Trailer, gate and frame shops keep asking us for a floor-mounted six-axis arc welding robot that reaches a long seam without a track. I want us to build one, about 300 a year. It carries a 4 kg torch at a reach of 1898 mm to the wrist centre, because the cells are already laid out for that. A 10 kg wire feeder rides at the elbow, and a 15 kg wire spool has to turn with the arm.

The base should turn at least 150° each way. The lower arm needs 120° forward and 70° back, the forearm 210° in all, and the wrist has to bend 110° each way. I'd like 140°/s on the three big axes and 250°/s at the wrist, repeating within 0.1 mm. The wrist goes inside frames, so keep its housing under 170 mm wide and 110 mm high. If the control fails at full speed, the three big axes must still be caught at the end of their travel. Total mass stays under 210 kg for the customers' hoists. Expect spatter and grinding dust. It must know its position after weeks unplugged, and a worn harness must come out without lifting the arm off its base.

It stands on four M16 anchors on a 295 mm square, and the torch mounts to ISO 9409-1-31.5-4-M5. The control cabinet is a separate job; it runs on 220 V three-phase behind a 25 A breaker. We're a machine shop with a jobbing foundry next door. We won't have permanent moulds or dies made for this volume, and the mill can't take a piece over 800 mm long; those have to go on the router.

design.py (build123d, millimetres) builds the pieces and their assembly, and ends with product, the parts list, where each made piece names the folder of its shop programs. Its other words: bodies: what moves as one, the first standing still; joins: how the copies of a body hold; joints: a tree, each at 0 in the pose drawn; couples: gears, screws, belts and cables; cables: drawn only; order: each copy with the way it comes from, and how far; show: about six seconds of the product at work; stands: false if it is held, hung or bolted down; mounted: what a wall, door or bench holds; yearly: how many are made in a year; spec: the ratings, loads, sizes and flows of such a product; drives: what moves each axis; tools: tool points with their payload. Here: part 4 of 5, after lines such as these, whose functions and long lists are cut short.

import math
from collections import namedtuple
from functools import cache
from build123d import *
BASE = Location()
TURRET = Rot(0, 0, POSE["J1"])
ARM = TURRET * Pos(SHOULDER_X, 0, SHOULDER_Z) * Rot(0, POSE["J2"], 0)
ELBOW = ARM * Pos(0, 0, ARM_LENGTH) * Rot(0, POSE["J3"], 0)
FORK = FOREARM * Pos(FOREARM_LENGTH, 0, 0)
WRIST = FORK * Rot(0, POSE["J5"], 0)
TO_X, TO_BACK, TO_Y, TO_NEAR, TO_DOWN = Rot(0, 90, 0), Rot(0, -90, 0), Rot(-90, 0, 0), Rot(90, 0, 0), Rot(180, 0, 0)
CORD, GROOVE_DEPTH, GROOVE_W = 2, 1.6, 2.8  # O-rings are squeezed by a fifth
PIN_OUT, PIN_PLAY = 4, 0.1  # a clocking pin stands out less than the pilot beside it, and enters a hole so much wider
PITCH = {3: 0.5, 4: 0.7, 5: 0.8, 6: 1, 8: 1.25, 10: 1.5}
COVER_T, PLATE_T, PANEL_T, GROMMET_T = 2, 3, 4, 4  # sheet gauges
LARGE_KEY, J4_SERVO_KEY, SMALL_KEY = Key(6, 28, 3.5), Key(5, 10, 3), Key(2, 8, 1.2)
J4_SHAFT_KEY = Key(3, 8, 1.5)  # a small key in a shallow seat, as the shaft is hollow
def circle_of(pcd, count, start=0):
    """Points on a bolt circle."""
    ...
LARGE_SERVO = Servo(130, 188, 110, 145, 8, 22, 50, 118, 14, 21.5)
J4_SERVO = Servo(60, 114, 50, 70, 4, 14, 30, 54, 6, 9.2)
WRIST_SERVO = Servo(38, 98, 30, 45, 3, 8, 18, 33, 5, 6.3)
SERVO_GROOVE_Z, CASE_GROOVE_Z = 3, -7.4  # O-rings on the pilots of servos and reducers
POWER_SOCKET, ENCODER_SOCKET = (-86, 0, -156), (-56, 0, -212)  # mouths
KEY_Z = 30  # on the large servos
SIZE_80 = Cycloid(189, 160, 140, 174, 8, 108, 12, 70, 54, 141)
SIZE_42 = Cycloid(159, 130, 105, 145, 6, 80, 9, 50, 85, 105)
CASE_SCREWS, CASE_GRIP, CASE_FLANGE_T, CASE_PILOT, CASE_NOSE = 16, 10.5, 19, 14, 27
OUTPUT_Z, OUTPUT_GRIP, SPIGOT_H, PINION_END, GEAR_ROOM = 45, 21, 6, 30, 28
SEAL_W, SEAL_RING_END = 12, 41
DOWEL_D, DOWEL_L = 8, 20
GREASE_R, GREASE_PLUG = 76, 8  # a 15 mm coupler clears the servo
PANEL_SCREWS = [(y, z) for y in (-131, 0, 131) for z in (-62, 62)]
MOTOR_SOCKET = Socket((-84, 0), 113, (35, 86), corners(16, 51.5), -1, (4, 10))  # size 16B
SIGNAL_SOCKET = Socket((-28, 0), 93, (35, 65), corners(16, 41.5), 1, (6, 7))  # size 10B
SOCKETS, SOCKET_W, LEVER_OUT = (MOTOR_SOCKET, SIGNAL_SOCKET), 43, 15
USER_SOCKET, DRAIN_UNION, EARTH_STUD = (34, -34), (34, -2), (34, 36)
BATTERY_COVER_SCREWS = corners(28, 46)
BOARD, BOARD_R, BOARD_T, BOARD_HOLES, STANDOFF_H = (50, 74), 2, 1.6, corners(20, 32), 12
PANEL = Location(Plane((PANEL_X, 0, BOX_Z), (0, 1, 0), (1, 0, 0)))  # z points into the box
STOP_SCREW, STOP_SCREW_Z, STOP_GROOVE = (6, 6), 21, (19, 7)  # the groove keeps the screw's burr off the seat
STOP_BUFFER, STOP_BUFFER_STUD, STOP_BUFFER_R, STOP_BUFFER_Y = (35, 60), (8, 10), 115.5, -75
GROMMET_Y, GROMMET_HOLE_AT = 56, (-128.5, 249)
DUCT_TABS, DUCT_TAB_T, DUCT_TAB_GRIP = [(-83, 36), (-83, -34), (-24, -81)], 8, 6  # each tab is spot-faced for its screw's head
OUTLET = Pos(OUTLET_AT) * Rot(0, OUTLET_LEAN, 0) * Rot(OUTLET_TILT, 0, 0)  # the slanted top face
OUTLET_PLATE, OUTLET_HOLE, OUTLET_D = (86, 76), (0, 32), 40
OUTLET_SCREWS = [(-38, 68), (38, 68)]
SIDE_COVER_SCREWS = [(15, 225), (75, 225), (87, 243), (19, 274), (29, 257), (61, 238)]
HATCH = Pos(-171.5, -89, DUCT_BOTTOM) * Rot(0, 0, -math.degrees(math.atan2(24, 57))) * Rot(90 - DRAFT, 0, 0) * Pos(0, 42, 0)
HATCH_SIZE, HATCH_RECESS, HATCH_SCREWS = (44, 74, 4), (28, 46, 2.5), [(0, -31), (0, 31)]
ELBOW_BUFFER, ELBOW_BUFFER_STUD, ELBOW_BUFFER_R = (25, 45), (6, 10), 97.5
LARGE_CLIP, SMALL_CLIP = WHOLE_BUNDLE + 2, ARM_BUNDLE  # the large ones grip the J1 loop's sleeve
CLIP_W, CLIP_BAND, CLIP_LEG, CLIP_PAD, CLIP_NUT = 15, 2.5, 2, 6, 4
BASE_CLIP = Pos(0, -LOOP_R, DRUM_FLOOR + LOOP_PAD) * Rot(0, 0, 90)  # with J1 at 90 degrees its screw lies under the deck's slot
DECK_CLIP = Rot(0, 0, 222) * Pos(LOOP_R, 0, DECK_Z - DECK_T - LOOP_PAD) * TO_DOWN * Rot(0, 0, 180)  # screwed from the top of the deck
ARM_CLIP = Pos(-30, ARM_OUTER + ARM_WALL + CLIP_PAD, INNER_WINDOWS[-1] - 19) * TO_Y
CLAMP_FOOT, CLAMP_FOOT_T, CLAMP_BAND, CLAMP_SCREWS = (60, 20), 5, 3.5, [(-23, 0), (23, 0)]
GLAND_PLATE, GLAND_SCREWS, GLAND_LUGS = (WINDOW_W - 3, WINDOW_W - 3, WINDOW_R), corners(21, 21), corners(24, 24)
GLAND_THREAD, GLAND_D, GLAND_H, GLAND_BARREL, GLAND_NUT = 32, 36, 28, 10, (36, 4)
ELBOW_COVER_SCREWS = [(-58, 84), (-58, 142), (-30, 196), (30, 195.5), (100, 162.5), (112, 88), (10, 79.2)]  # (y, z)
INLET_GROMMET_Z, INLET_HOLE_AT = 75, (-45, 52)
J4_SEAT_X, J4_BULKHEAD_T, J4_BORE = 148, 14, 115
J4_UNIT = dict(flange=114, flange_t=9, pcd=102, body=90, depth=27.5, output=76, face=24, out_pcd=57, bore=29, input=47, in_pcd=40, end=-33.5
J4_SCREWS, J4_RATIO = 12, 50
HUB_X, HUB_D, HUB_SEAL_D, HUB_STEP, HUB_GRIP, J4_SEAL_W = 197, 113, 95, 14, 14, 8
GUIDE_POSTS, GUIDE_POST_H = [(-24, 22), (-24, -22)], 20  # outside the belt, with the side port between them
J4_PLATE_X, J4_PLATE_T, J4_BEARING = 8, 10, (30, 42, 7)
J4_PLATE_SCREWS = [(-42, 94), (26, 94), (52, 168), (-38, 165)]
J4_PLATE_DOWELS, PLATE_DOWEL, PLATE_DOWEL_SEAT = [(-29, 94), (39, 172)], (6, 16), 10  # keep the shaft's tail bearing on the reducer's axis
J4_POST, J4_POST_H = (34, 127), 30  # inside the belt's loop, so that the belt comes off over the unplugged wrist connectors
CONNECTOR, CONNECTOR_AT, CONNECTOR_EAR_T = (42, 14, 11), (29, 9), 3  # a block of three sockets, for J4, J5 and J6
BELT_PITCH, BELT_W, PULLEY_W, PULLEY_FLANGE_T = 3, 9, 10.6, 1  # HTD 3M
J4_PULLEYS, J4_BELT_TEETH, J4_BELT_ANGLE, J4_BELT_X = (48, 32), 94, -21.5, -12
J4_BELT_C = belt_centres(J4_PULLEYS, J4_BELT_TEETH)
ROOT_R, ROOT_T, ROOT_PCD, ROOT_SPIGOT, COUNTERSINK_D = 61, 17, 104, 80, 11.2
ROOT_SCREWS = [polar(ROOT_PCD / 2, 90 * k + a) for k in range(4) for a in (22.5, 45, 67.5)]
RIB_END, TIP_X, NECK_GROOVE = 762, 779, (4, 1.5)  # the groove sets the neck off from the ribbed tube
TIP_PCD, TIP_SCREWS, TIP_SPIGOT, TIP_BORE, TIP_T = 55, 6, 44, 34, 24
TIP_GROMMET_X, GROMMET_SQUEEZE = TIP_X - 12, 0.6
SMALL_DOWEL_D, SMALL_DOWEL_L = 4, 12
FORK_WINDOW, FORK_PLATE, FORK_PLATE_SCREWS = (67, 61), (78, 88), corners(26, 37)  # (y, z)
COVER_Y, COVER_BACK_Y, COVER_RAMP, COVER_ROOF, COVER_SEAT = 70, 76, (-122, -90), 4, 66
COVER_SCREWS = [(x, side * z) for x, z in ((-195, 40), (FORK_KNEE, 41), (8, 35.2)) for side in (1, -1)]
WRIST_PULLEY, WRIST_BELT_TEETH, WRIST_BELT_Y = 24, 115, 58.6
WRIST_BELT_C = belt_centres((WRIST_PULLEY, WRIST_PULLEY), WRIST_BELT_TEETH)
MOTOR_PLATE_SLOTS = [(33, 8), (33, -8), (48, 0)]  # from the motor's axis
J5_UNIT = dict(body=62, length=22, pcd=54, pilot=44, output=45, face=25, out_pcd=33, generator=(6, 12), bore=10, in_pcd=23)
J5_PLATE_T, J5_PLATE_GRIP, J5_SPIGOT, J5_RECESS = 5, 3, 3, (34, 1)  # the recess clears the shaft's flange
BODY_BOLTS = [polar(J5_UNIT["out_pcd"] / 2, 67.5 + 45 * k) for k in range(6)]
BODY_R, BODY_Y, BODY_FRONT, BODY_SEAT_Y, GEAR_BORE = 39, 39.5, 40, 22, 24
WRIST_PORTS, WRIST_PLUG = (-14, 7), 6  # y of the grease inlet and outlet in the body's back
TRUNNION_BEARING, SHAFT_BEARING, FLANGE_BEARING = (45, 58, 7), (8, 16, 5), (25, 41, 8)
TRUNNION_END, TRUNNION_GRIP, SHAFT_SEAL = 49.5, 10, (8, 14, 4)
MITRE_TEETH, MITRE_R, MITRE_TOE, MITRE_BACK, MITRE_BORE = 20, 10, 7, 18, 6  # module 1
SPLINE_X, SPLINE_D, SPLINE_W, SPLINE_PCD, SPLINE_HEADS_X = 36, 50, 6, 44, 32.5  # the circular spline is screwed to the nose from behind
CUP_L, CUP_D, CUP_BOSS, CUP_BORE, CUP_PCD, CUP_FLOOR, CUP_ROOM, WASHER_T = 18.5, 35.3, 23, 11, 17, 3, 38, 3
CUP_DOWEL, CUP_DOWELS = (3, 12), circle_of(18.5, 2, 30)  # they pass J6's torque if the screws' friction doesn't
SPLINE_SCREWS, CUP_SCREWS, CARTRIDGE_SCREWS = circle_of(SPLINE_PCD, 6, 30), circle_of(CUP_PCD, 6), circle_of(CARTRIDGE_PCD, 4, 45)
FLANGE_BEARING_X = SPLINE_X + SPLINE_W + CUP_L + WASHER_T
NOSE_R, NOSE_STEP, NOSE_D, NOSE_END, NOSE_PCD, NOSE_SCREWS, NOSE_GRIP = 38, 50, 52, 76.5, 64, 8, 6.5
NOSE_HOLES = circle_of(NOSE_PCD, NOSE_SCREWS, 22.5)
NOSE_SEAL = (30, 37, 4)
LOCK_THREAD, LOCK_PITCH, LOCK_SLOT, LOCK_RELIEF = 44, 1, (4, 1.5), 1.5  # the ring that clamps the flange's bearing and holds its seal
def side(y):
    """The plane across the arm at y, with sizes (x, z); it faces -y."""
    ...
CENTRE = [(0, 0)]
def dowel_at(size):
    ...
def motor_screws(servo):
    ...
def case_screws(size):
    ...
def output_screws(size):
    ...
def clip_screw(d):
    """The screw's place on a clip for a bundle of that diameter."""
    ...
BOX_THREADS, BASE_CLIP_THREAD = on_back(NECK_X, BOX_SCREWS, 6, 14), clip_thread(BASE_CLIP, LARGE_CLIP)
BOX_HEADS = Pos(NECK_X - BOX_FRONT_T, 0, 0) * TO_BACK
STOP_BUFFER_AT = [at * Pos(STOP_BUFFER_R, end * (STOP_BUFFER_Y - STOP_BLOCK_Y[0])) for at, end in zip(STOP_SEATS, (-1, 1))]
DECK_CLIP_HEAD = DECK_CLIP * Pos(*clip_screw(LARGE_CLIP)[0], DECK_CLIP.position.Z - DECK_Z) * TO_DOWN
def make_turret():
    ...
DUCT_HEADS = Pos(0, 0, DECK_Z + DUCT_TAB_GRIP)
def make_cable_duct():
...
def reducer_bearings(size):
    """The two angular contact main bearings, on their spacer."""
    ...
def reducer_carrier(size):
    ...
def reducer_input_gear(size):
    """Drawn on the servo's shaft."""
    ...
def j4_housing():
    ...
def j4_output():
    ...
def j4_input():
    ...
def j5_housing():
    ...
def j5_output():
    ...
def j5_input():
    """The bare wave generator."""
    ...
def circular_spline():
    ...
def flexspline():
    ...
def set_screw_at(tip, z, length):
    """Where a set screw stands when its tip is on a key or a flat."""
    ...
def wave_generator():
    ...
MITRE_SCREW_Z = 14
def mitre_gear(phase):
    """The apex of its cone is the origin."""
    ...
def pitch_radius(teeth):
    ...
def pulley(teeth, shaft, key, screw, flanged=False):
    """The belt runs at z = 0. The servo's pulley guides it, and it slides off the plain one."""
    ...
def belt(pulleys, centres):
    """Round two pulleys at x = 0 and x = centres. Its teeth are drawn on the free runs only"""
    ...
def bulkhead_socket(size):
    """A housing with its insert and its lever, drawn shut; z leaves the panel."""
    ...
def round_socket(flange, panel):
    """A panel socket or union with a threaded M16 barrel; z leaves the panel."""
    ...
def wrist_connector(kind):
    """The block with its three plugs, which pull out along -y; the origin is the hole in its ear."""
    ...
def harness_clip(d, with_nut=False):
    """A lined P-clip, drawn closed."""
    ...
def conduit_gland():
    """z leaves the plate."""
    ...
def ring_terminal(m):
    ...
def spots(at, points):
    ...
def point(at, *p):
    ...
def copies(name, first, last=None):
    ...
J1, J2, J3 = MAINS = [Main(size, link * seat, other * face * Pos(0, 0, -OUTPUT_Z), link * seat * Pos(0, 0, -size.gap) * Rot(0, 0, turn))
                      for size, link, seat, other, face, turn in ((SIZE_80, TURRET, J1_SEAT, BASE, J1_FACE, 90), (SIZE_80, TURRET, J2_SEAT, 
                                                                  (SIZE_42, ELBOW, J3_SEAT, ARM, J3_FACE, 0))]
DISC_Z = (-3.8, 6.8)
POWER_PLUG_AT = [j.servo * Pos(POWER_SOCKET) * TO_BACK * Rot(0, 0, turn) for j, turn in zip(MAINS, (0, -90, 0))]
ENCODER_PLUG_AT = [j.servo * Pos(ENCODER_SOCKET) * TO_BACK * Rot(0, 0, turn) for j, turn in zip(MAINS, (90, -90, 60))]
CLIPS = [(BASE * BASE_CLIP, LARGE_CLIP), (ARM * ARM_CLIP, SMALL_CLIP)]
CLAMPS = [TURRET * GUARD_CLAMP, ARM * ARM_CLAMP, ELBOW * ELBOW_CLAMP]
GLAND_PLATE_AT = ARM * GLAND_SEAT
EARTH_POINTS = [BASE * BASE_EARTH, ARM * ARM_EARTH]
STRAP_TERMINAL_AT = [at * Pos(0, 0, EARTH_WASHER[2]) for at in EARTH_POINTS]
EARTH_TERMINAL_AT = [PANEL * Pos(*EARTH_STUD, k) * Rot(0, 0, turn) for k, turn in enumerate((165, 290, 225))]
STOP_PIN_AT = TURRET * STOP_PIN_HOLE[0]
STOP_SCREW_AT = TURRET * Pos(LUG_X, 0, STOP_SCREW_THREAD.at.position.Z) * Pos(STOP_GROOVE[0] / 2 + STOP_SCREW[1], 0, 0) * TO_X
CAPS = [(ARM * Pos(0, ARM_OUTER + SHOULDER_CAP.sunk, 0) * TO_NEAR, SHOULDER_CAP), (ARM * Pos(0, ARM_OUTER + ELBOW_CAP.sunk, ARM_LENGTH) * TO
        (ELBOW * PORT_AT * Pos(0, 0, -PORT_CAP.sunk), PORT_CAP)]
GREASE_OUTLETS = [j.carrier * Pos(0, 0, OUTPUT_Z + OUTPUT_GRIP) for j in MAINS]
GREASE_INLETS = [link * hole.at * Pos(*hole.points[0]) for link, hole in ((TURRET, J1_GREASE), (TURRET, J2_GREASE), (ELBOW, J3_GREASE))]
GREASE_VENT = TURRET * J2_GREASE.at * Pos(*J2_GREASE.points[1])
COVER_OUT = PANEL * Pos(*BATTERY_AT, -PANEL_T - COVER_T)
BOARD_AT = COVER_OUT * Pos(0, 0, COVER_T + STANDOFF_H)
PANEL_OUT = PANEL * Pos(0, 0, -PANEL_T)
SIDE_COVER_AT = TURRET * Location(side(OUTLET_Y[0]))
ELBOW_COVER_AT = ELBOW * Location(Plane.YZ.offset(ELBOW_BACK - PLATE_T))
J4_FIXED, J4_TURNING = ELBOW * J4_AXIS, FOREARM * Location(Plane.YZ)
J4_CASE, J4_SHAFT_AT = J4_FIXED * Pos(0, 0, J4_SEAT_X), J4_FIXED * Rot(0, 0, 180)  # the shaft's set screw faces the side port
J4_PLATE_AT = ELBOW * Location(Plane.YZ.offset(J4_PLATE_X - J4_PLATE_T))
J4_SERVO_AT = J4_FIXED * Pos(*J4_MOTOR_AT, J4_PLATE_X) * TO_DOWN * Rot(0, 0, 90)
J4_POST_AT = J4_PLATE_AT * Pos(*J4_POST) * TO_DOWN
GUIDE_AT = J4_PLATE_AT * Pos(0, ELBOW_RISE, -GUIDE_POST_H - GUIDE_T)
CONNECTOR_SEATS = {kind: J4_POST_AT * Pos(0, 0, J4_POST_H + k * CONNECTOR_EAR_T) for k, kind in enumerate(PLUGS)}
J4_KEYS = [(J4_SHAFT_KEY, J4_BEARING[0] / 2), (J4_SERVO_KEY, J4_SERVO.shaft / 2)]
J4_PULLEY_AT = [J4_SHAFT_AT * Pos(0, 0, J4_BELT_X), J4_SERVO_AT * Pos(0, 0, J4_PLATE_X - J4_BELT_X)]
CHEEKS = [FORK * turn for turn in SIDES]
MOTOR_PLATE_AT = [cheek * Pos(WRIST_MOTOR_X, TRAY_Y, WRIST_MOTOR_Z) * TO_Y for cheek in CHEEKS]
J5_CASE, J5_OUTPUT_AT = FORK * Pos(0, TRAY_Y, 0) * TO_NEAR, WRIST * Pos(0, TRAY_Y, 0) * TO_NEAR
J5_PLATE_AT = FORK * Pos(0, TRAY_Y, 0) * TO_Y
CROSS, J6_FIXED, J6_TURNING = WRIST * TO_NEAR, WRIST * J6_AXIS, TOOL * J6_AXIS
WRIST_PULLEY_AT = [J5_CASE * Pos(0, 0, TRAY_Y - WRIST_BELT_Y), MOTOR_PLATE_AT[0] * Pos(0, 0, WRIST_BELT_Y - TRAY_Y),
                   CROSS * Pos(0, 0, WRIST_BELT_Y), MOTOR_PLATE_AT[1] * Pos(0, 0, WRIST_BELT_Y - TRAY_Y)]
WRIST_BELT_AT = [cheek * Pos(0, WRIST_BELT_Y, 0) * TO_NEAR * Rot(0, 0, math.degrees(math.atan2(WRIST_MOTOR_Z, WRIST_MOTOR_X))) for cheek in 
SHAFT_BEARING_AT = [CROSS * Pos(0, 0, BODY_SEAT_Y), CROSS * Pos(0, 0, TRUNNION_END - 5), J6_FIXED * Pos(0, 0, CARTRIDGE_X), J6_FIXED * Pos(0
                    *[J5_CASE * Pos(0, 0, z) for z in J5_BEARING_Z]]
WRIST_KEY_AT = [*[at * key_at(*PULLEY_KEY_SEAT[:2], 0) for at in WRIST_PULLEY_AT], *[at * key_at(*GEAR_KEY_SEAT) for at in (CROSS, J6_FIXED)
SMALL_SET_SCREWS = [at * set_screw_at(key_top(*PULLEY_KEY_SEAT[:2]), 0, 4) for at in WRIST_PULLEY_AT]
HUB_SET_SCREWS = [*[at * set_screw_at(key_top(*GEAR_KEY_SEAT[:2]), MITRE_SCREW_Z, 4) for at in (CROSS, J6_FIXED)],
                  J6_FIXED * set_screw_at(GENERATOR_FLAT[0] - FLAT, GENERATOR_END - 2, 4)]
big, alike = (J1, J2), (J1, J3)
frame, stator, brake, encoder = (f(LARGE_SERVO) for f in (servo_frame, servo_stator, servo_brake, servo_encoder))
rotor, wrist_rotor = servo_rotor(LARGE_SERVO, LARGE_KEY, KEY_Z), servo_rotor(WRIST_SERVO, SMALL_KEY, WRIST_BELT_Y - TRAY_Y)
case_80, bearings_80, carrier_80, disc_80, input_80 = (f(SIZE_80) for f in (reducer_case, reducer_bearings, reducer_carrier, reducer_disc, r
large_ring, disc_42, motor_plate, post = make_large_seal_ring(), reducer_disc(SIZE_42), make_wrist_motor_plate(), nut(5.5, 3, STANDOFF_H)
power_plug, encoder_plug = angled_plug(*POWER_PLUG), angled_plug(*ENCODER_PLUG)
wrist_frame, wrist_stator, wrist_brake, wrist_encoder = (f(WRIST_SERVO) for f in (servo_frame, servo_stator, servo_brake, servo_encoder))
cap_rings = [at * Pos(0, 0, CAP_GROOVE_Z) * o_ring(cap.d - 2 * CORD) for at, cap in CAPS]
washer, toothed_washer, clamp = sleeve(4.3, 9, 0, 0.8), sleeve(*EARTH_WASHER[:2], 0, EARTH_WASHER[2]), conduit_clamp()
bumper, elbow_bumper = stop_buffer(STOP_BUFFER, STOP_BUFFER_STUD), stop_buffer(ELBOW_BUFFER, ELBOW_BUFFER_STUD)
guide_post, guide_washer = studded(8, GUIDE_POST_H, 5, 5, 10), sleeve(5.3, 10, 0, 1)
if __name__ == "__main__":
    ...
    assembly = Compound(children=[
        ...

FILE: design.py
        *[p * cap_screw(6, 20) for p in spots(BOX_HEADS, BOX_THREADS.points)],  # Box screw
        PANEL_OUT * make_connector_panel(),  # Connector panel-1
        *[p * TO_DOWN * button_screw(10) for p in spots(PANEL_OUT, PANEL_SCREWS)],  # Panel screw
        PANEL_OUT * Pos(*MOTOR_SOCKET.at) * TO_DOWN * bulkhead_socket(MOTOR_SOCKET),  # Motor socket-1
        PANEL_OUT * Pos(*SIGNAL_SOCKET.at) * TO_DOWN * bulkhead_socket(SIGNAL_SOCKET),  # Harness socket-1
        *[p * TO_DOWN * button_screw(8) for s in SOCKETS for p in spots(PANEL_OUT * Pos(*s.at, -4), s.screws)],  # Socket screw
        PANEL_OUT * Pos(*USER_SOCKET) * TO_DOWN * round_socket(20, PANEL_T),  # Feeder inlet-1
        PANEL_OUT * Pos(*DRAIN_UNION) * TO_DOWN * round_socket(19, PANEL_T),  # Drain union-1
        *[at * nut(19, 16, 3) for at in (*spots(PANEL, [USER_SOCKET, DRAIN_UNION]), TURRET * OUTLET * Pos(*OUTLET_HOLE) * TO_DOWN)],  # Socket nut
        *[at * ring_terminal(6) for at in EARTH_TERMINAL_AT],  # Earth terminal
        PANEL * Pos(*EARTH_STUD, len(EARTH_TERMINAL_AT)) * cap_screw(6, 20),  # Earth screw-1
        PANEL_OUT * Pos(*EARTH_STUD) * TO_DOWN * nut(10, 6, 5.2),  # Earth nut-1
        COVER_OUT * make_battery_cover(),  # Battery cover-1
        *[p * TO_DOWN * button_screw(6) for p in spots(COVER_OUT, BATTERY_COVER_SCREWS)],  # Battery cover screw
        *[p * post for p in spots(COVER_OUT * Pos(0, 0, COVER_T), BOARD_HOLES)],  # Standoff
        BOARD_AT * make_battery_board(),  # Battery board-1
        *[p * cap_screw(3, 6) for p in [q * TO_DOWN for q in spots(COVER_OUT, BOARD_HOLES)] + spots(BOARD_AT * Pos(0, 0, BOARD_T), BOARD_HOLES)],  # Board screw

        TURRET * make_turret(),  # Turret-1
        STOP_PIN_AT * make_stop_pin(),  # Stop pin-1
        STOP_SCREW_AT * set_screw(*STOP_SCREW),  # Stop pin screw-1
        *[TURRET * at * bumper for at in STOP_BUFFER_AT],  # Shoulder buffer
        TURRET * make_cable_duct(),  # Cable duct-1
        *[p * cap_screw(6, 16) for p in spots(TURRET * DUCT_HEADS, DUCT_TABS)],  # Duct screw
        TURRET * Location(side(GROMMET_Y)) * make_harness_grommet(),  # Harness grommet-1
        SIDE_COVER_AT * make_duct_cover(),  # Duct cover-1
        TURRET * OUTLET * make_outlet_plate(),  # Outlet plate-1
        TURRET * OUTLET * Pos(*OUTLET_HOLE, COVER_T) * round_socket(OUTLET_D, COVER_T),  # Feeder outlet-1
        TURRET * HATCH * make_duct_hatch(),  # Duct hatch-1
        *[p * button_screw(8) for p in spots(SIDE_COVER_AT * Pos(0, 0, COVER_T), SIDE_COVER_SCREWS) + spots(TURRET * OUTLET * Pos(0, 0, COVER_T), OUTLET_SCREWS)],  # Duct cover screw
        *[p * button_screw(10) for p in spots(TURRET * HATCH * Pos(0, 0, HATCH_SIZE[2]), HATCH_SCREWS)],  # Hatch screw

        *[j.case * case_80 for j in big],  # Large reducer case
        *[j.case * bearings_80 for j in big],  # Large reducer main bearings
        *[j.carrier * carrier_80 for j in big],  # Large reducer carrier
        *[j.carrier * Pos(0, 0, z) * disc_80 for j in big for z in DISC_Z],  # Large reducer disc
        *[j.servo * input_80 for j in big],  # Large reducer input gear
        *[j.servo * Pos(0, 0, j.size.gap + PINION_END) * cap_screw(6, 50) for j in big],  # Large input screw
        *[p * cap_screw(8, 25) for j in big for p in spots(j.case * Pos(0, 0, CASE_GRIP), case_screws(j.size))],  # Large case screw
        *[j.case * large_ring for j in big],  # Large seal ring
        *[j.case * Pos(0, 0, CASE_NOSE + SEAL_W) * TO_DOWN * lip_seal(j.size.output, j.size.body, SEAL_W) for j in big],  # Large lip seal
        *[j.case * Pos(0, 0, CASE_GROOVE_Z) * o_ring(j.size.body - 2 * CORD) for j in big],  # Large case O-ring
        *[j.carrier * Pos(0, 0, OUTPUT_Z - 0.8) * o_ring(j.size.spigot + 7) for j in big],  # Large face O-ring
        J3.case * reducer_case(SIZE_42),  # Small reducer case-1
        J3.case * reducer_bearings(SIZE_42),  # Small reducer main bearings-1
        J3.carrier * reducer_carrier(SIZE_42),  # Small reducer carrier-1
        *[J3.carrier * Pos(0, 0, z) * disc_42 for z in DISC_Z],  # Small reducer disc
        J3.servo * reducer_input_gear(SIZE_42),  # Small reducer input gear-1
        J3.servo * Pos(0, 0, SIZE_42.gap + PINION_END) * cap_screw(6, 80),  # Small input screw-1
        *[p * cap_screw(6, 25) for p in spots(J3.case * Pos(0, 0, CASE_GRIP), case_screws(SIZE_42))],  # Small case screw
        J3.case * make_small_seal_ring(),  # Small seal ring-1
        J3.case * Pos(0, 0, CASE_NOSE + SEAL_W) * TO_DOWN * lip_seal(SIZE_42.output, SIZE_42.body, SEAL_W),  # Small lip seal-1
        J3.case * Pos(0, 0, CASE_GROOVE_Z) * o_ring(SIZE_42.body - 2 * CORD),  # Small case O-ring-1
        J3.carrier * Pos(0, 0, OUTPUT_Z - 0.8) * o_ring(SIZE_42.spigot + 7),  # Small face O-ring-1
        *[p * cap_screw(10, 35) for j in MAINS for p in spots(j.carrier * Pos(0, 0, OUTPUT_Z + OUTPUT_GRIP), output_screws(j.size))],  # Carrier screw
        *[j.carrier * Pos(*dowel_at(j.size)[0], OUTPUT_Z + PIN_OUT - DOWEL_L) * dowel(DOWEL_D, DOWEL_L) for j in MAINS],  # Carrier dowel
        GREASE_OUTLETS[0] * studded(14, 18, GREASE_PLUG, 5, 26),  # Drain fitting-1
        *[at * set_screw(GREASE_PLUG, 8) for at in GREASE_OUTLETS[1:]],  # Grease outlet plug
        *[p * set_screw(GREASE_PLUG, 8) for p in (*GREASE_INLETS, GREASE_VENT)],  # Grease inlet plug
        *[j.servo * frame for j in alike],  # Large servo frame
        *[j.servo * stator for j in alike],  # Large servo stator
        *[j.servo * brake for j in alike],  # Large servo brake
        *[j.servo * encoder for j in alike],  # Large servo encoder
        *[j.servo * rotor for j in alike],  # Large servo rotor
        J2.servo * frame,  # J2 servo frame-1
        J2.servo * stator,  # J2 servo stator-1
        J2.servo * brake,  # J2 servo brake-1
        J2.servo * encoder,  # J2 servo encoder-1
        J2.servo * rotor,  # J2 servo rotor-1
        *[j.servo * key_at(LARGE_KEY, LARGE_SERVO.shaft / 2, KEY_Z) * parallel_key(LARGE_KEY) for j in MAINS],  # Servo key
        *[j.servo * Pos(0, 0, SERVO_GROOVE_Z) * o_ring(LARGE_SERVO.pilot - 2 * CORD) for j in MAINS],  # Servo O-ring
        *[p * TO_DOWN * cap_screw(8, 30) for j in MAINS for p in spots(j.servo * Pos(0, 0, -LARGE_SERVO.flange), motor_screws(LARGE_SERVO))],  # Large servo screw
        *[at * power_plug for at in POWER_PLUG_AT],  # Power plug
        *[at * encoder_plug for at in ENCODER_PLUG_AT],  # Encoder plug
        BASE * BASE_CLIP * harness_clip(LARGE_CLIP),  # Large harness clip-1
        ARM * ARM_CLIP * harness_clip(SMALL_CLIP),  # Small harness clip-1
        *[at * Pos(*clip_screw(d)[0], CLIP_LEG) * cap_screw(5, 8) for at, d in CLIPS],  # Clip screw
        TURRET * DECK_CLIP * harness_clip(LARGE_CLIP, True),  # Deck clip-1
        TURRET * DECK_CLIP_HEAD * countersunk_screw(20),  # Deck clip screw-1
        *[at * clamp for at in CLAMPS],  # Conduit clamp
        *[p * cap_screw(5, 12) for at in CLAMPS for p in spots(at * Pos(0, 0, CLAMP_FOOT_T), CLAMP_SCREWS)],  # Conduit clamp screw
        GLAND_PLATE_AT * make_gland_plate(),  # Gland plate-1
        GLAND_PLATE_AT * Pos(0, 0, PLATE_T) * conduit_gland(),  # Conduit gland-1
        GLAND_PLATE_AT * TO_DOWN * nut(GLAND_NUT[0], GLAND_THREAD, GLAND_NUT[1]),  # Gland nut-1
        *[p * cap_screw(5, 12) for p in spots(GLAND_PLATE_AT * Pos(0, 0, PLATE_T), GLAND_SCREWS)],  # Gland plate screw
        *[at * toothed_washer for at in EARTH_POINTS],  # Strap washer
        *[at * ring_terminal(5) for at in STRAP_TERMINAL_AT],  # Strap terminal
        *[at * Pos(0, 0, 1) * cap_screw(5, 8) for at in STRAP_TERMINAL_AT],  # Strap screw

        ARM * make_lower_arm(),  # Lower arm-1
        *[ARM * at * elbow_bumper for at in ELBOW_BUFFER_AT],  # Elbow buffer
        CAPS[0][0] * make_shoulder_cap(),  # Shoulder cap-1
        cap_rings[0],  # Shoulder cap O-ring-1
        CAPS[1][0] * make_elbow_cap(),  # Elbow cap-1
        cap_rings[1],  # Elbow cap O-ring-1

        ELBOW * make_elbow_housing(),  # Elbow housing-1
        CAPS[2][0] * make_port_cap(),  # Port cap-1
        cap_rings[2],  # Port cap O-ring-1
        ELBOW * Pos(0, 0, INLET_GROMMET_Z) * make_elbow_grommet(),  # Elbow grommet-1
        ELBOW_COVER_AT * make_elbow_cover(),  # Elbow cover-1
        *[p * TO_DOWN * button_screw(10) for p in spots(ELBOW_COVER_AT, ELBOW_COVER_SCREWS)],  # Elbow cover screw
        J4_CASE * j4_housing(),  # J4 reducer housing-1
        J4_TURNING * Pos(0, 0, J4_SEAT_X) * j4_output(),  # J4 reducer output-1
        J4_CASE * j4_input(),  # J4 reducer input-1
        *[p * cap_screw(4, 20) for p in spots(J4_CASE * Pos(0, 0, J4_UNIT["flange_t"]), circle_of(J4_UNIT["pcd"], J4_SCREWS))],  # J4 reducer screw
        J4_SHAFT_AT * make_j4_shaft(),  # J4 shaft-1
        *[p * TO_DOWN * cap_screw(3, 10) for p in spots(J4_FIXED * Pos(0, 0, SHAFT_FRONT - SHAFT_FLANGE_T), circle_of(J4_UNIT["in_pcd"], 6))],  # J4 shaft screw
        J4_PLATE_AT * make_j4_motor_plate(),  # J4 motor plate-1
        *[p * TO_DOWN * cap_screw(5, 20) for p in spots(J4_PLATE_AT, J4_PLATE_SCREWS)],  # J4 plate screw
        *[p * dowel(*PLATE_DOWEL) for p in spots(ELBOW * J4_DOWEL_HOLES.at * Pos(0, 0, -PLATE_DOWEL_SEAT), J4_DOWEL_HOLES.points)],  # J4 plate dowel
        J4_FIXED * Pos(0, 0, SHAFT_SHOULDER - J4_BEARING[2]) * outer_ring(*J4_BEARING),  # J4 bearing outer ring-1
        J4_FIXED * Pos(0, 0, SHAFT_SHOULDER - J4_BEARING[2]) * inner_ring(*J4_BEARING),  # J4 bearing inner ring-1
        J4_SERVO_AT * servo_frame(J4_SERVO),  # J4 servo frame-1
        J4_SERVO_AT * servo_stator(J4_SERVO),  # J4 servo stator-1
        J4_SERVO_AT * servo_brake(J4_SERVO),  # J4 servo brake-1
        J4_SERVO_AT * servo_encoder(J4_SERVO),  # J4 servo encoder-1
        J4_SERVO_AT * servo_rotor(J4_SERVO, J4_SERVO_KEY, J4_PLATE_X - J4_BELT_X),  # J4 servo rotor-1
        *[p * cap_screw(4, 20) for p in spots(J4_SERVO_AT * Pos(0, 0, J4_PLATE_T + 0.8), motor_screws(J4_SERVO))],  # J4 servo screw
        *[p * washer for p in spots(J4_SERVO_AT * Pos(0, 0, J4_PLATE_T), motor_screws(J4_SERVO))],  # J4 servo washer
        *[p * TO_DOWN * nut(7, 4, 3.2, 4) for p in spots(J4_SERVO_AT * Pos(0, 0, -J4_SERVO.flange), motor_screws(J4_SERVO))],  # J4 servo nut
        J4_POST_AT * studded(8, J4_POST_H, 5, 5, 10),  # Connector post-1
        CONNECTOR_SEATS["power"] * wrist_connector("power"),  # Wrist connector-1
        CONNECTOR_SEATS["encoder"] * wrist_connector("encoder"),  # Encoder connector-1
        CONNECTOR_SEATS["encoder"] * Pos(0, 0, CONNECTOR_EAR_T) * cap_screw(5, 12),  # Connector screw-1
        J4_PULLEY_AT[0] * pulley(J4_PULLEYS[0], J4_BEARING[0], J4_SHAFT_KEY, 4),  # J4 shaft pulley-1
        J4_PULLEY_AT[1] * pulley(J4_PULLEYS[1], J4_SERVO.shaft, J4_SERVO_KEY, 4, True),  # J4 servo pulley-1
        J4_PULLEY_AT[0] * key_at(*J4_KEYS[0], 0) * parallel_key(J4_SHAFT_KEY),  # J4 shaft key-1
        J4_PULLEY_AT[1] * key_at(*J4_KEYS[1], 0) * parallel_key(J4_SERVO_KEY),  # J4 servo key-1
        *[at * set_screw_at(key_top(*key), 0, 4) * set_screw(4, 4) for at, key in zip(J4_PULLEY_AT, J4_KEYS)],  # J4 set screw
        J4_FIXED * Pos(0, 0, J4_BELT_X) * Rot(0, 0, J4_BELT_ANGLE) * belt(J4_PULLEYS, J4_BELT_C),  # J4 belt-1
        J4_FIXED * Pos(0, 0, HUB_X - HUB_STEP - 1) * TO_DOWN * lip_seal(HUB_SEAL_D, J4_BORE, J4_SEAL_W),  # J4 lip seal-1
        J4_TURNING * make_j4_hub(),  # J4 hub-1
        *[p * cap_screw(4, 20) for p in spots(J4_TURNING * Pos(0, 0, HUB_BACK + HUB_GRIP), circle_of(J4_UNIT["out_pcd"], J4_SCREWS))],  # J4 hub screw
        J4_TURNING * make_cable_sleeve(),  # Cable sleeve-1
        *[p * TO_DOWN * guide_post for p in spots(J4_PLATE_AT, J4_POST_HOLES[1:])],  # Guide post
        GUIDE_AT * make_sleeve_guide(),  # Sleeve guide-1
        *[p * TO_DOWN * guide_washer for p in spots(GUIDE_AT, GUIDE_POSTS)],  # Guide washer
        *[p * TO_DOWN * cap_screw(5, 20) for p in spots(GUIDE_AT * Pos(0, 0, -1), GUIDE_POSTS)],  # Guide screw

        J4_TURNING * make_forearm(),  # Forearm-1
        *[p * countersunk_screw(30) for p in spots(J4_TURNING * Pos(0, 0, HUB_X + ROOT_T), ROOT_SCREWS)],  # Forearm screw
        J4_TURNING * Pos(ROOT_DOWEL[0][0], -ROOT_DOWEL[0][1], HUB_X + PIN_OUT - SMALL_DOWEL_L) * dowel(SMALL_DOWEL_D, SMALL_DOWEL_L),  # Forearm dowel-1
        J4_TURNING * Pos(*TIP_DOWEL[0], TIP_X + PIN_OUT - SMALL_DOWEL_L) * dowel(SMALL_DOWEL_D, SMALL_DOWEL_L),  # Forearm dowel-2
        J4_TURNING * Pos(0, 0, TIP_GROMMET_X) * make_forearm_grommet(),  # Forearm grommet-1
        FORK * make_wrist_fork(),  # Wrist fork-1
        *[p * cap_screw(5, 22) for p in spots(FORK * FORK_SEAT * Pos(0, 0, FORK_GRIP), circle_of(TIP_PCD, TIP_SCREWS))],  # Fork screw
        FORK * FORK_FRONT * make_fork_plate(),  # Fork plate-1
        *[p * cap_screw(3, 8) for p in spots(FORK * FORK_FRONT * Pos(0, 0, COVER_T), FORK_PLATE_SCREWS)],  # Fork plate screw
        *[cheek * make_fork_cover() for cheek in CHEEKS],  # Fork cover

        *[p * cap_screw(3, 20) for cheek in CHEEKS for p in spots(cheek * Pos(0, COVER_SEAT, 0) * TO_Y, COVER_SCREWS)],  # Fork cover screw
        *[at * motor_plate for at in MOTOR_PLATE_AT],  # Wrist motor plate
        *[p * cap_screw(3, 8) for at in MOTOR_PLATE_AT for p in spots(at * Pos(0, 0, PLATE_T), MOTOR_PLATE_SLOTS)],  # Motor plate screw
        *[at * wrist_frame for at in MOTOR_PLATE_AT],  # Wrist servo frame
        *[at * wrist_stator for at in MOTOR_PLATE_AT],  # Wrist servo stator
        *[at * wrist_brake for at in MOTOR_PLATE_AT],  # Wrist servo brake
        *[at * wrist_encoder for at in MOTOR_PLATE_AT],  # Wrist servo encoder
        *[at * wrist_rotor for at in MOTOR_PLATE_AT],  # Wrist servo rotor
        *[p * TO_DOWN * cap_screw(3, 8) for at in MOTOR_PLATE_AT for p in spots(at * Pos(0, 0, -WRIST_SERVO.flange), motor_screws(WRIST_SERVO))],  # Wrist servo screw
        *[at * pulley(WRIST_PULLEY, WRIST_SERVO.shaft, SMALL_KEY, 3) for at in WRIST_PULLEY_AT[::2]],  # Wrist pulley
        *[at * pulley(WRIST_PULLEY, WRIST_SERVO.shaft, SMALL_KEY, 3, True) for at in WRIST_PULLEY_AT[1::2]],  # Wrist servo pulley
        *[at * parallel_key(SMALL_KEY) for at in WRIST_KEY_AT],  # Wrist key
        *[at * set_screw(3, 4) for at in SMALL_SET_SCREWS],  # Pulley set screw
        *[at * belt((WRIST_PULLEY, WRIST_PULLEY), WRIST_BELT_C) for at in WRIST_BELT_AT],  # Wrist belt
        J5_CASE * j5_housing(),  # J5 reducer housing-1
        J5_OUTPUT_AT * j5_output(),  # J5 reducer output-1
        J5_CASE * j5_input(),  # J5 reducer input-1
        J5_CASE * make_j5_shaft(),  # J5 shaft-1
        *[p * cap_screw(3, 10) for p in spots(J5_CASE * Pos(0, 0, J5_UNIT["generator"][1]), J5_SHAFT_THREADS.points)],  # J5 shaft screw
        J5_PLATE_AT * make_j5_plate(),  # J5 plate-1
        *[p * cap_screw(3, 8) for p in spots(J5_PLATE_AT * Pos(0, 0, J5_PLATE_GRIP), J5_PLATE_HOLES)],  # J5 plate screw

        WRIST * make_wrist_body(),  # Wrist body-1
        *[p * set_screw(WRIST_PLUG, 6) for p in spots(WRIST * WRIST_GREASE.at * Pos(0, 0, -0.5), WRIST_GREASE.points)],  # Wrist grease plug
        CROSS * make_trunnion(),  # Trunnion-1
        CROSS * Pos(0, 0, SHAFT_SEAL_END) * TO_DOWN * lip_seal(*SHAFT_SEAL),  # Shaft lip seal-1
        *[p * cap_screw(4, 60) for p in spots(CROSS * Pos(0, 0, BODY_SEAT_Y + TRUNNION_GRIP), BODY_BOLTS)],  # Wrist bolt
        CROSS * Pos(0, 0, BODY_Y) * outer_ring(*TRUNNION_BEARING),  # Trunnion bearing outer ring-1
        CROSS * Pos(0, 0, BODY_Y) * inner_ring(*TRUNNION_BEARING),  # Trunnion bearing inner ring-1
        *[at * outer_ring(*SHAFT_BEARING) for at in SHAFT_BEARING_AT],  # Shaft bearing outer ring
        *[at * inner_ring(*SHAFT_BEARING) for at in SHAFT_BEARING_AT],  # Shaft bearing inner ring
        CROSS * make_cross_shaft(),  # Cross shaft-1
        CROSS * Pos(0, 0, TRUNNION_END) * circlip(CLIP_GROOVE[0], 10.6, 0.8),  # Shaft circlip-1
        CROSS * mitre_gear(180 / MITRE_TEETH),  # Driving mitre gear-1
        J6_FIXED * mitre_gear(0),  # Driven mitre gear-1
        *[at * set_screw(3, 4) for at in HUB_SET_SCREWS],  # Hub set screw
        J6_FIXED * make_j6_cartridge(),  # J6 cartridge-1
        *[p * cap_screw(3, 8) for p in spots(J6_FIXED * Pos(0, 0, CARTRIDGE_FACE), CARTRIDGE_SCREWS)],  # Cartridge screw
        J6_FIXED * make_j6_shaft(),  # J6 shaft-1
        J6_FIXED * circular_spline(),  # Circular spline-1
        J6_FIXED * wave_generator(),  # Wave generator-1
        J6_FIXED * sleeve(8.1, 10, SPLINE_X - 1, SPLINE_X),  # Bearing spacer-1
        J6_FIXED * sleeve(3.2, 9, GENERATOR_END, GENERATOR_END + 0.8),  # Generator washer-1
        J6_FIXED * Pos(0, 0, GENERATOR_END + 0.8) * cap_screw(3, 6),  # Generator screw-1
        J6_TURNING * flexspline(),  # Flexspline-1
        *[p * TO_DOWN * cap_screw(3, 12) for p in spots(J6_FIXED * Pos(0, 0, SPLINE_X), SPLINE_SCREWS)],  # Spline screw
        J6_FIXED * make_nose(),  # Nose-1
        *[p * cap_screw(3, 12) for p in spots(J6_FIXED * Pos(0, 0, BODY_FRONT + NOSE_GRIP), NOSE_HOLES)],  # Nose screw
        J6_FIXED * Pos(0, 0, FLANGE_BEARING_X) * outer_ring(*FLANGE_BEARING),  # Flange bearing outer ring-1
        J6_FIXED * Pos(0, 0, FLANGE_BEARING_X) * inner_ring(*FLANGE_BEARING),  # Flange bearing inner ring-1
        J6_FIXED * make_lock_ring(),  # Lock ring-1
        J6_FIXED * Pos(0, 0, NOSE_END - 0.5) * TO_DOWN * lip_seal(*NOSE_SEAL),  # Nose lip seal-1
        J6_TURNING * make_clamp_washer(),  # Clamp washer-1
        *[p * TO_DOWN * cap_screw(3, 12) for p in spots(J6_TURNING * Pos(0, 0, CUP_END - CUP_FLOOR), CUP_SCREWS)],  # Cup screw
        *[p * dowel(*CUP_DOWEL) for p in spots(J6_TURNING * Pos(0, 0, JOURNAL_END - WASHER_T - CUP_FLOOR), CUP_DOWELS)],  # Cup dowel
        J6_TURNING * make_tool_flange(),  # Tool flange-1
    ])


# ---- Parts list
YELLOW = "#f2ee0a paint"
IRON, CAST_AL, BAR_AL, SHEET_AL = "ductile iron", "aluminium A356", "aluminium 6061-T6", "aluminium 5052-H32"
SHEET_STEEL, S355, C45, RUBBER, ACETAL = "steel DC01", "structural steel S355", "steel C45", "rubber NBR", "acetal (POM)"


def made(material, finish, *names, **more):
    return {name: {"folder": name.lower().replace(" ", "_"), "material": material, "finish": finish, **more} for name in names}


def threads(at, points, m, depth):
    return [{"male": False, "d": m, "pitch": PITCH[m], "from": point(at, *p, 0), "to": point(at, *p, -depth)} for p in points]


def stud(m, long=8):
    return {**threads(Location(), CENTRE, m, long)[0], "male": True}


def fine_thread(male, at, d, depth, pitch=1):
    return {"male": male, "d": d, "pitch": pitch, "from": point(at, 0, 0, 0), "to": point(at, 0, 0, -depth)}


def unit(name, **parts):
    """The parts of one bought unit: (material, finish, grams) or (material, finish, grams, threads)."""
    return {part.replace("_", " "): dict(zip(("bought", "material", "finish", "grams", "threads"), (name, *data))) for part, data in parts.items()}


def one(piece, name, *data):
    return unit(name, **{piece: data})


def servo_parts(prefix, name, servo, grams):
    large = servo is LARGE_SERVO
    sockets = [fine_thread(False, Pos(at) * TO_BACK, plug[1], 8) for at, plug in ((POWER_SOCKET, POWER_PLUG), (ENCODER_SOCKET, ENCODER_PLUG)) if large]
    shaft = threads(Pos(0, 0, servo.shaft_length), CENTRE, 6, 18) if large else []
    parts = dict(frame=("aluminium", "black paint", 0.27 * grams, sockets), stator=("electrical steel and copper", "copper", 0.38 * grams),
                 rotor=("steel", "bright steel", 0.19 * grams, shaft), brake=("steel", "grey steel", 0.14 * grams),
                 encoder=("plastic", "green plastic", 0.02 * grams))
    return unit(name, **{f"{prefix} {part}": data for part, data in parts.items()})


def reducer_parts(prefix, name, size, grams):
    parts = {"case": ("alloy steel", YELLOW, 0.32 * grams), "main bearings": ("bearing steel", "ground steel", 0.08 * grams),
             "disc": ("bearing steel", "ground steel", 0.08 * grams),
             "carrier": ("alloy steel", "grey steel", 0.4 * grams, threads(Pos(0, 0, OUTPUT_Z), output_screws(size), 10, 16)),
             "input gear": ("case-hardened steel", "bright steel", 0.04 * grams)}
    return unit(name, **{f"{prefix} {part}": data for part, data in parts.items()})


def rings(prefix, name, grams):
    return unit(name,
                **{f"{prefix} outer ring": ("bearing steel", "ground steel", 0.6 * grams),
                   f"{prefix} inner ring": ("bearing steel", "ground steel", 0.4 * grams)})


def radial_thread(z, m, inside, outside):
    return threads(Pos(outside, 0, z) * TO_X, CENTRE, m, outside - inside)


def pulley_part(piece, teeth, shaft, key, screw, grams, form):
    return one(piece, f"timing pulley HTD 3M, {teeth} teeth, 9 mm belt, bore {shaft} with a {key.wide} mm keyway, {form}, no hub", "aluminium 6061", "aluminium",
               grams, radial_thread(0, screw, shaft / 2, pitch_radius(teeth) - 1.7))


def key_part(piece, key, grams):
    return one(piece, f"parallel key DIN 6885 A {key.wide} x {key.wide} x {key.long}", "steel C45", "bright steel", grams)


def belt_part(piece, teeth, grams):
    return {piece: {"bought": f"timing belt HTD 3M, 9 wide, endless, {teeth * BELT_PITCH} long, {teeth} teeth", "material": "rubber", "finish": "black rubber",
                    "grams": grams, "flexible": True}}


# Screws in the joints are class 12.9. Thread locker on all but the earth screws, sealant on the grease plugs and under the covers, and the grease are not drawn
STANDARD = {
    "Box screw": "ISO4762 M6x20", "Panel screw": "ISO7380 M4x10", "Socket screw": "ISO7380 M4x8", "Earth screw": "ISO4762 M6x20", "Earth nut": "ISO4032 M6",
    "Battery cover screw": "ISO7380 M4x6", "Board screw": "ISO4762 M3x6", "Duct screw": "ISO4762 M6x16", "Duct cover screw": "ISO7380 M4x8",
    "Hatch screw": "ISO7380 M4x10", "Large input screw": "ISO4762 M6x50", "Small input screw": "ISO4762 M6x80", "Large case screw": "ISO4762 M8x25",
    "Small case screw": "ISO4762 M6x25", "Carrier screw": "ISO4762 M10x35", "Carrier dowel": "ISO2338 8x20", "Large servo screw": "ISO4762 M8x30",
    "Grease outlet plug": "ISO4026 M8x8", "Grease inlet plug": "ISO4026 M8x8", "Large case O-ring": "ORING 156x2", "Small case O-ring": "ORING 126x2",
    "Large face O-ring": "ORING 77x2", "Small face O-ring": "ORING 57x2", "Servo O-ring": "ORING 106x2", "Shoulder cap O-ring": "ORING 128x2",
    "Elbow cap O-ring": "ORING 102x2", "Port cap O-ring": "ORING 33x2", "Elbow cover screw": "ISO7380 M4x10", "J4 reducer screw": "ISO4762 M4x20",
    "J4 shaft screw": "ISO4762 M3x10", "J4 plate screw": "ISO4762 M5x20", "J4 servo screw": "ISO4762 M4x20", "J4 servo washer": "ISO7089 M4",
    "Connector screw": "ISO4762 M5x12", "Generator screw": "ISO4762 M3x6", "J4 set screw": "ISO4026 M4x4", "J4 hub screw": "ISO4762 M4x20",
    "Forearm screw": "ISO10642 M5x30", "Forearm dowel": "ISO2338 4x12", "Fork screw": "ISO4762 M5x22", "Fork plate screw": "ISO4762 M3x8",
    "Fork cover screw": "ISO4762 M3x20", "Motor plate screw": "ISO4762 M3x8", "Wrist servo screw": "ISO4762 M3x8", "Pulley set screw": "ISO4026 M3x4",
    "J5 plate screw": "ISO4762 M3x8", "Wrist bolt": "ISO4762 M4x60", "Hub set screw": "ISO4026 M3x4", "Clip screw": "ISO4762 M5x8",
    "Spline screw": "ISO4762 M3x12", "Nose screw": "ISO4762 M3x12", "Cup screw": "ISO4762 M3x12", "J5 shaft screw": "ISO4762 M3x10",
    "Wrist grease plug": "ISO4026 M6x6", "Stop pin screw": "ISO4026 M6x6", "J4 plate dowel": "ISO2338 6x16", "Deck clip screw": "ISO10642 M5x20",
    "Conduit clamp screw": "ISO4762 M5x12", "Gland plate screw": "ISO4762 M5x12", "Strap screw": "ISO4762 M5x8", "Guide screw": "ISO4762 M5x20",
    "Guide washer": "ISO7089 M5", "Cartridge screw": "ISO4762 M3x8", "Cup dowel": "ISO2338 3x12",
}
BARREL_THREAD = {"d": 16, "pitch": 1.5}
SERVO_EXTRAS = "24 V brake, and absolute encoder that also reports the winding's temperature sensor"
PIECES = {
    **made(IRON, YELLOW, "Base", "Turret", "Lower arm"),
    **made(CAST_AL, YELLOW, "Connector box", "Cable duct", "Elbow housing", "Forearm", "Wrist fork", "Fork cover", "Wrist body"),
    **made(BAR_AL, YELLOW, "Large seal ring", "Small seal ring", "Shoulder cap", "Elbow cap", "Port cap", "Duct hatch", "J4 hub"),
    **made(BAR_AL, YELLOW, "Nose", threads=[fine_thread(False, Pos(0, 0, NOSE_END), LOCK_THREAD, NOSE_END - SEAT_END - LOCK_RELIEF, LOCK_PITCH)]),
    **made(BAR_AL, "aluminium", "J4 motor plate", "Cable sleeve", "J5 plate", "J6 cartridge"),
    **made(C45, "blackened steel", "J4 shaft", "J5 shaft", "Trunnion", "Cross shaft", "J6 shaft", "Clamp washer"),
    **made(C45, "blackened steel", "Lock ring", threads=[fine_thread(True, Pos(0, 0, NOSE_END), LOCK_THREAD, NOSE_END - BEARING_FRONT, LOCK_PITCH)]),
    **made(C45, YELLOW, "Tool flange"),
    **made(S355, YELLOW, "Stop pin"),
    **made(ACETAL, "white plastic", "Sleeve guide"),
    **made(SHEET_STEEL, YELLOW, "Connector panel", "Battery cover", "Duct cover", "Outlet plate", "Gland plate"),
    **made(SHEET_STEEL, "zinc steel", "Wrist motor plate"),
    **made(SHEET_AL, YELLOW, "Elbow cover", "Fork plate"),
    **made(RUBBER, "black rubber", "Harness grommet", "Elbow grommet", "Forearm grommet"),
    **made("FR4", "green plastic", "Battery board"),
    **{piece: {"bought": name} for piece, name in STANDARD.items()},
    **servo_parts("Large servo", f"AC servo motor, 130 frame, 1.5 kW, 4.8 N m, 3000 rpm, 4500 at most, with shaft seal, {SERVO_EXTRAS}", LARGE_SERVO, 9500),
    **servo_parts("J2 servo", f"AC servo motor, 130 frame, 1.9 kW, 6 N m, 3000 rpm, 4500 at most, with shaft seal, {SERVO_EXTRAS}", LARGE_SERVO, 10200),
    **servo_parts("J4 servo", f"AC servo motor, 60 frame, 400 W, 1.27 N m, 3000 rpm, 5000 at most, with flying leads, {SERVO_EXTRAS}", J4_SERVO, 1500),
    **servo_parts("Wrist servo", f"AC servo motor, 38 frame, 100 W, 0.32 N m, 3000 rpm, 5000 at most, with short keyed shaft, {SERVO_EXTRAS}", WRIST_SERVO, 640),
    **reducer_parts("Large reducer", "cycloidal reducer, size 80, 141 to 1, 784 N m, with its input gear", SIZE_80, 9700),
    **reducer_parts("Small reducer", "cycloidal reducer, size 42, 105 to 1, 412 N m, with its input gear", SIZE_42, 6600),
    **unit("strain wave reducer, hollow unit 25, 50 to 1, 39 N m, bore 29, on a crossed roller bearing for 258 N m of tilt running and 1000 N m static",
           J4_reducer_housing=("alloy steel", "grey steel", 1430),
           J4_reducer_output=("bearing steel", "bright steel", 420, threads(Pos(0, 0, J4_UNIT["face"]), circle_of(J4_UNIT["out_pcd"], J4_SCREWS), 4, 8)),
           J4_reducer_input=("alloy steel", "bright steel", 200, threads(Pos(0, 0, J4_UNIT["end"]) * TO_DOWN, circle_of(J4_UNIT["in_pcd"], 6), 3, 5.5))),
    **unit("strain wave reducer, flat unit 17 with a bare wave generator, 80 to 1, 15 N m, on a crossed roller bearing",
           J5_reducer_housing=("alloy steel", "grey steel", 260, threads(TO_DOWN, circle_of(J5_UNIT["pcd"], 6), 3, 7)),
           J5_reducer_output=("bearing steel", "bright steel", 140, threads(Pos(0, 0, J5_UNIT["face"]), circle_of(J5_UNIT["out_pcd"], 8, 22.5), 4, 8)),
           J5_reducer_input=("alloy steel", "bright steel", 60)),
    **unit("strain wave reducer, cup type, size 14, ratio 50, 5.4 N m, hub with one set screw, cup with two pin holes", Circular_spline=("alloy steel", "grey steel", 42),
           Flexspline=("alloy steel", "bright steel", 16), Wave_generator=("alloy steel", "bright steel", 34, radial_thread(GENERATOR_END - 2, 3, 3, 7.3))),
    **rings("J4 bearing", "ball bearing 6806, 30 x 42 x 7, sealed", 26),
    **rings("Trunnion bearing", "ball bearing 6809, 45 x 58 x 7, sealed", 40),
    **rings("Shaft bearing", "ball bearing 688-2RS C3, 8 x 16 x 5, sealed", 4),
    **rings("Flange bearing", "crossed roller bearing 25 x 41 x 8, 3.83 kN", 50),
    **one("Driving mitre gear", "mitre gear, module 1, 20 teeth, hardened, bore 6, keyway and set screw under a gap", "steel C45", "blackened steel", 14,
          radial_thread(MITRE_SCREW_Z, 3, 3, 7)),
    **one("Driven mitre gear", "mitre gear, module 1, 20 teeth, hardened, bore 6, keyway and set screw under a tooth", "steel C45", "blackened steel", 14,
          radial_thread(MITRE_SCREW_Z, 3, 3, 7)),
    **pulley_part("J4 shaft pulley", J4_PULLEYS[0], J4_BEARING[0], J4_SHAFT_KEY, 4, 24, "plain"),
    **pulley_part("J4 servo pulley", J4_PULLEYS[1], J4_SERVO.shaft, J4_SERVO_KEY, 4, 19, "flanged"),
    **pulley_part("Wrist pulley", WRIST_PULLEY, WRIST_SERVO.shaft, SMALL_KEY, 3, 9, "plain"),
    **pulley_part("Wrist servo pulley", WRIST_PULLEY, WRIST_SERVO.shaft, SMALL_KEY, 3, 11, "flanged"),
    **belt_part("J4 belt", J4_BELT_TEETH, 6),
    **belt_part("Wrist belt", WRIST_BELT_TEETH, 7),
    **one("Large lip seal", "rotary shaft seal 140 x 160 x 12, type A, nbr", "rubber", "black rubber", 95),
    **one("Small lip seal", "rotary shaft seal 105 x 130 x 12, type A, nbr", "rubber", "black rubber", 85),
    **one("J4 lip seal", "rotary shaft seal 95 x 115 x 8, type A, nbr", "rubber", "black rubber", 50),
    **one("Nose lip seal", "rotary shaft seal 30 x 37 x 4, nbr", "rubber", "black rubber", 3),
    **one("Shaft lip seal", "rotary shaft seal 8 x 14 x 4, nbr", "rubber", "black rubber", 1),
    **key_part("Servo key", LARGE_KEY, 8),
    **key_part("J4 servo key", J4_SERVO_KEY, 1.8),
    **key_part("J4 shaft key", J4_SHAFT_KEY, 0.5),
    **key_part("Wrist key", SMALL_KEY, 0.2),
    **one("Shoulder buffer", "polyurethane stop buffer 35 x 60, 55 Shore D, 490 J, bonded between steel plates of 2 and 6, one M8 stud 10 mm", "TPU", "#f2ee0a plastic", 125,
          [stud(*STOP_BUFFER_STUD)]),
    **one("Elbow buffer", "polyurethane stop buffer 25 x 45, 55 Shore D, 188 J, bonded between steel plates of 2 and 3, one M6 stud 10 mm", "TPU", "#f2ee0a plastic", 44,
          [stud(*ELBOW_BUFFER_STUD)]),
    "Shaft circlip": {"bought": "external circlip DIN 471, 8 x 0.8", "material": "spring steel", "finish": "black steel", "grams": 0.2, "flexible": True},
    **one("Power plug", "angled motor plug with coupling ring, keyed, 6 poles, 500 V 25 A", "aluminium", "black paint", 70,
          [fine_thread(True, Location(), POWER_PLUG[1], 7.5)]),
    **one("Encoder plug", "angled encoder plug with coupling ring, keyed, 7 poles, shielded", "aluminium", "black paint", 15,
          [fine_thread(True, Location(), ENCODER_PLUG[1], 7.5)]),
    **one("Large harness clip", f"lined P-clip for a {LARGE_CLIP} mm bundle, M5", "steel", "black rubber", 19),
    **one("Small harness clip", f"lined P-clip for a {SMALL_CLIP} mm bundle, M5", "steel", "black rubber", 15),
    **one("Deck clip", f"lined P-clip for a {LARGE_CLIP} mm bundle, with a captive M5 nut", "steel", "black rubber", 21,
          threads(Pos(0, 0, CLIP_LEG + CLIP_NUT), clip_screw(LARGE_CLIP), 5, CLIP_NUT)),
    **one("Conduit clamp", "saddle clamp for corrugated conduit size 23, two screws, with a strain relief insert", "PA6", "black plastic", 16),
    **one("Conduit gland", "cable gland M32 for corrugated conduit size 23, split, with a strain relief insert", "PA6", "black plastic", 22,
          [fine_thread(True, Location(), GLAND_THREAD, GLAND_BARREL, 1.5)]),
    **one("Gland nut", "gland lock nut M32 x 1.5", "brass", "nickel", 11, [fine_thread(False, Pos(0, 0, GLAND_NUT[1]), GLAND_THREAD, GLAND_NUT[1], 1.5)]),
    **one("Motor socket", "heavy-duty bulkhead housing, size 16B, one lever, with a keyed pin insert, 40 poles and earth, 500 V 16 A", "aluminium", "grey paint", 290),
    **one("Harness socket", "heavy-duty bulkhead housing, size 10B, one lever, with a keyed socket insert, 42 poles and screen, 250 V 10 A", "aluminium",
          "grey paint", 220),
    **one("Feeder inlet", "panel socket M16, 7 poles, keyed", "brass", "nickel", 20,
          [{"male": True, **BARREL_THREAD, "from": [0, 0, 0], "to": [0, 0, -PANEL_T - 10]}]),
    **one("Drain union", "push-in bulkhead union M16, 8 mm tube, with a blanking plug", "brass", "nickel", 24,
          [{"male": True, **BARREL_THREAD, "from": [0, 0, 0], "to": [0, 0, -PANEL_T - 10]}]),
    **one("Drain fitting", "push-in fitting M8, 8 mm tube, straight", "brass", "nickel", 16, [stud(GREASE_PLUG)]),
    **one("Feeder outlet", "panel socket M16, 7 poles, keyed, with a spatter shield", "PA6", "black plastic", 12,
          [{"male": True, **BARREL_THREAD, "from": [0, 0, 0], "to": [0, 0, -COVER_T - 10]}]),
    **one("Socket nut", "panel nut M16 x 1.5", "brass", "nickel", 3, [{"male": False, **BARREL_THREAD, "from": [0, 0, 0], "to": [0, 0, 3]}]),
    **one("Earth terminal", "ring terminal M6, 2.5 mm2", "copper", "tin", 1),
    **one("Strap terminal", "ring terminal M5, 2.5 mm2", "copper", "tin", 1),
    **one("Strap washer", "toothed lock washer DIN 6798 A M5", "spring steel", "zinc steel", 0.2),
    **one("Wrist connector", "connector block with a fixing ear and three coded, latched plugs of 6 poles, 600 V 10 A", "PA6", "black plastic", 14),
    **one("Encoder connector", "shielded connector block with a fixing ear and three coded, latched plugs of 6 poles and screen, 50 V 1 A", "brass", "nickel", 24),
    **one("Connector post", "hexagon spacer M5 x 30, with a stud of 8 and a thread 10 deep", "brass", "brass", 14,
          [stud(5), *threads(Pos(0, 0, J4_POST_H), CENTRE, 5, 10)]),
    **one("Guide post", "hexagon spacer M5 x 20, with a stud of 8 and a thread 10 deep", "brass", "brass", 9,
          [stud(5), *threads(Pos(0, 0, GUIDE_POST_H), CENTRE, 5, 10)]),
    **one("J4 servo nut", "square nut DIN 557 M4", "steel", "zinc steel", 0.9, threads(Pos(0, 0, 3.2), CENTRE, 4, 3.2)),
    **one("Bearing spacer", "bearing spacer ring 8 x 10 x 1", "steel", "ground steel", 0.2),
    **one("Generator washer", "large washer ISO 7093 M3", "steel", "zinc steel", 0.3),
    **one("Standoff", "hexagon standoff M3 x 12, female both ends", "brass", "brass", 2, threads(Pos(0, 0, STANDOFF_H), CENTRE, 3, STANDOFF_H)),
}


# ---- What belongs together. n counts the cycloidal joints from 1.
MAIN_SERVOS = [("Large servo", 1), ("J2 servo", 1), ("Large servo", 2)]


def main_names(n):
    size, k = ("Small", 1) if n == 3 else ("Large", n)
    first = 1 + sum(j.size.out_count for j in MAINS[:n - 1])
    name = lambda piece: copies(f"{size} {piece}", k)
    servo, m = MAIN_SERVOS[n - 1]
    return dict(case=name("reducer case") + name("reducer main bearings"), carrier=name("reducer carrier") + copies(f"{size} reducer disc", 2 * k - 1, 2 * k),
                case_o_ring=name("case O-ring"), face_o_ring=name("face O-ring"),
                case_screws=copies(f"{size} case screw", CASE_SCREWS * (k - 1) + 1, CASE_SCREWS * k), ring=name("seal ring"), seal=name("lip seal"),
                gear=name("reducer input gear"), gear_screw=name("input screw"), key=copies("Servo key", n), servo=servo_names(servo, m),
                rotor=copies(f"{servo} rotor", m), servo_o_ring=copies("Servo O-ring", n), servo_screws=copies("Large servo screw", 4 * n - 3, 4 * n),
                plugs=copies("Power plug", n) + copies("Encoder plug", n), inlet=copies("Grease inlet plug", n) + copies("Grease inlet plug", 4) * (n == 2),
                outlet=copies("Grease outlet plug", n - 1) if n > 1 else ["Drain fitting-1"], dowel=copies("Carrier dowel", n),
                carrier_screws=copies("Carrier screw", first, first + MAINS[n - 1].size.out_count - 1))


def servo_names(prefix, n):
    return [f"{prefix} {part}-{n}" for part in ("frame", "stator", "brake", "encoder")]


def clamp_names(n):
    return [f"Conduit clamp-{n}", *copies("Conduit clamp screw", 2 * n - 1, 2 * n)]


def earth_names(n):
    return [f"Strap {part}-{n}" for part in ("washer", "terminal", "screw")]


def of_main(n, roles):
    return [name for role in roles.split() for name in main_names(n)[role]]


WITH_CASE = "case case_o_ring case_screws ring seal servo servo_o_ring servo_screws plugs inlet"
WITH_CARRIER, WITH_ROTOR = "carrier face_o_ring dowel carrier_screws outlet", "rotor key gear gear_screw"
BODIES = {
    "base": ["Base-1", "Connector box-1", *of_main(1, WITH_CARRIER)],
    "turret": ["Turret-1", *of_main(1, WITH_CASE), *of_main(2, WITH_CASE), "Cable duct-1", *copies("Duct screw", 1, 3), "Duct cover-1", "Outlet plate-1",
               "Feeder outlet-1", "Socket nut-3", "Duct hatch-1", "Harness grommet-1", *copies("Duct cover screw", 1, 8), *copies("Hatch screw", 1, 2),
               "Deck clip-1", "Deck clip screw-1", *clamp_names(1), "Stop pin-1", "Stop pin screw-1", *copies("Shoulder buffer", 1, 2)],
    "lower arm": ["Lower arm-1", "Shoulder cap-1", "Shoulder cap O-ring-1", "Elbow cap-1", "Elbow cap O-ring-1", *of_main(2, WITH_CARRIER),
                  *of_main(3, WITH_CARRIER), "Small harness clip-1", "Clip screw-2", *clamp_names(2), *earth_names(2), "Gland plate-1", "Conduit gland-1",
                  "Gland nut-1", *copies("Gland plate screw", 1, 4), *copies("Elbow buffer", 1, 2)],
    "elbow": ["Elbow housing-1", *of_main(3, WITH_CASE), "Port cap-1", "Port cap O-ring-1", "Elbow grommet-1", "Elbow cover-1",
              *copies("Elbow cover screw", 1, 7), "J4 reducer housing-1", *copies("J4 reducer screw", 1, J4_SCREWS), "J4 motor plate-1",
              *copies("J4 plate screw", 1, 4), "J4 bearing outer ring-1", *servo_names("J4 servo", 1), *copies("J4 servo screw", 1, 4), "J4 belt-1",
              "J4 lip seal-1", *copies("J4 servo washer", 1, 4), *copies("J4 servo nut", 1, 4), "Connector post-1", "Wrist connector-1", "Encoder connector-1",
              "Connector screw-1", *copies("J4 plate dowel", 1, 2), *clamp_names(3), "Sleeve guide-1", *copies("Guide post", 1, 2),
              *copies("Guide washer", 1, 2), *copies("Guide screw", 1, 2)],
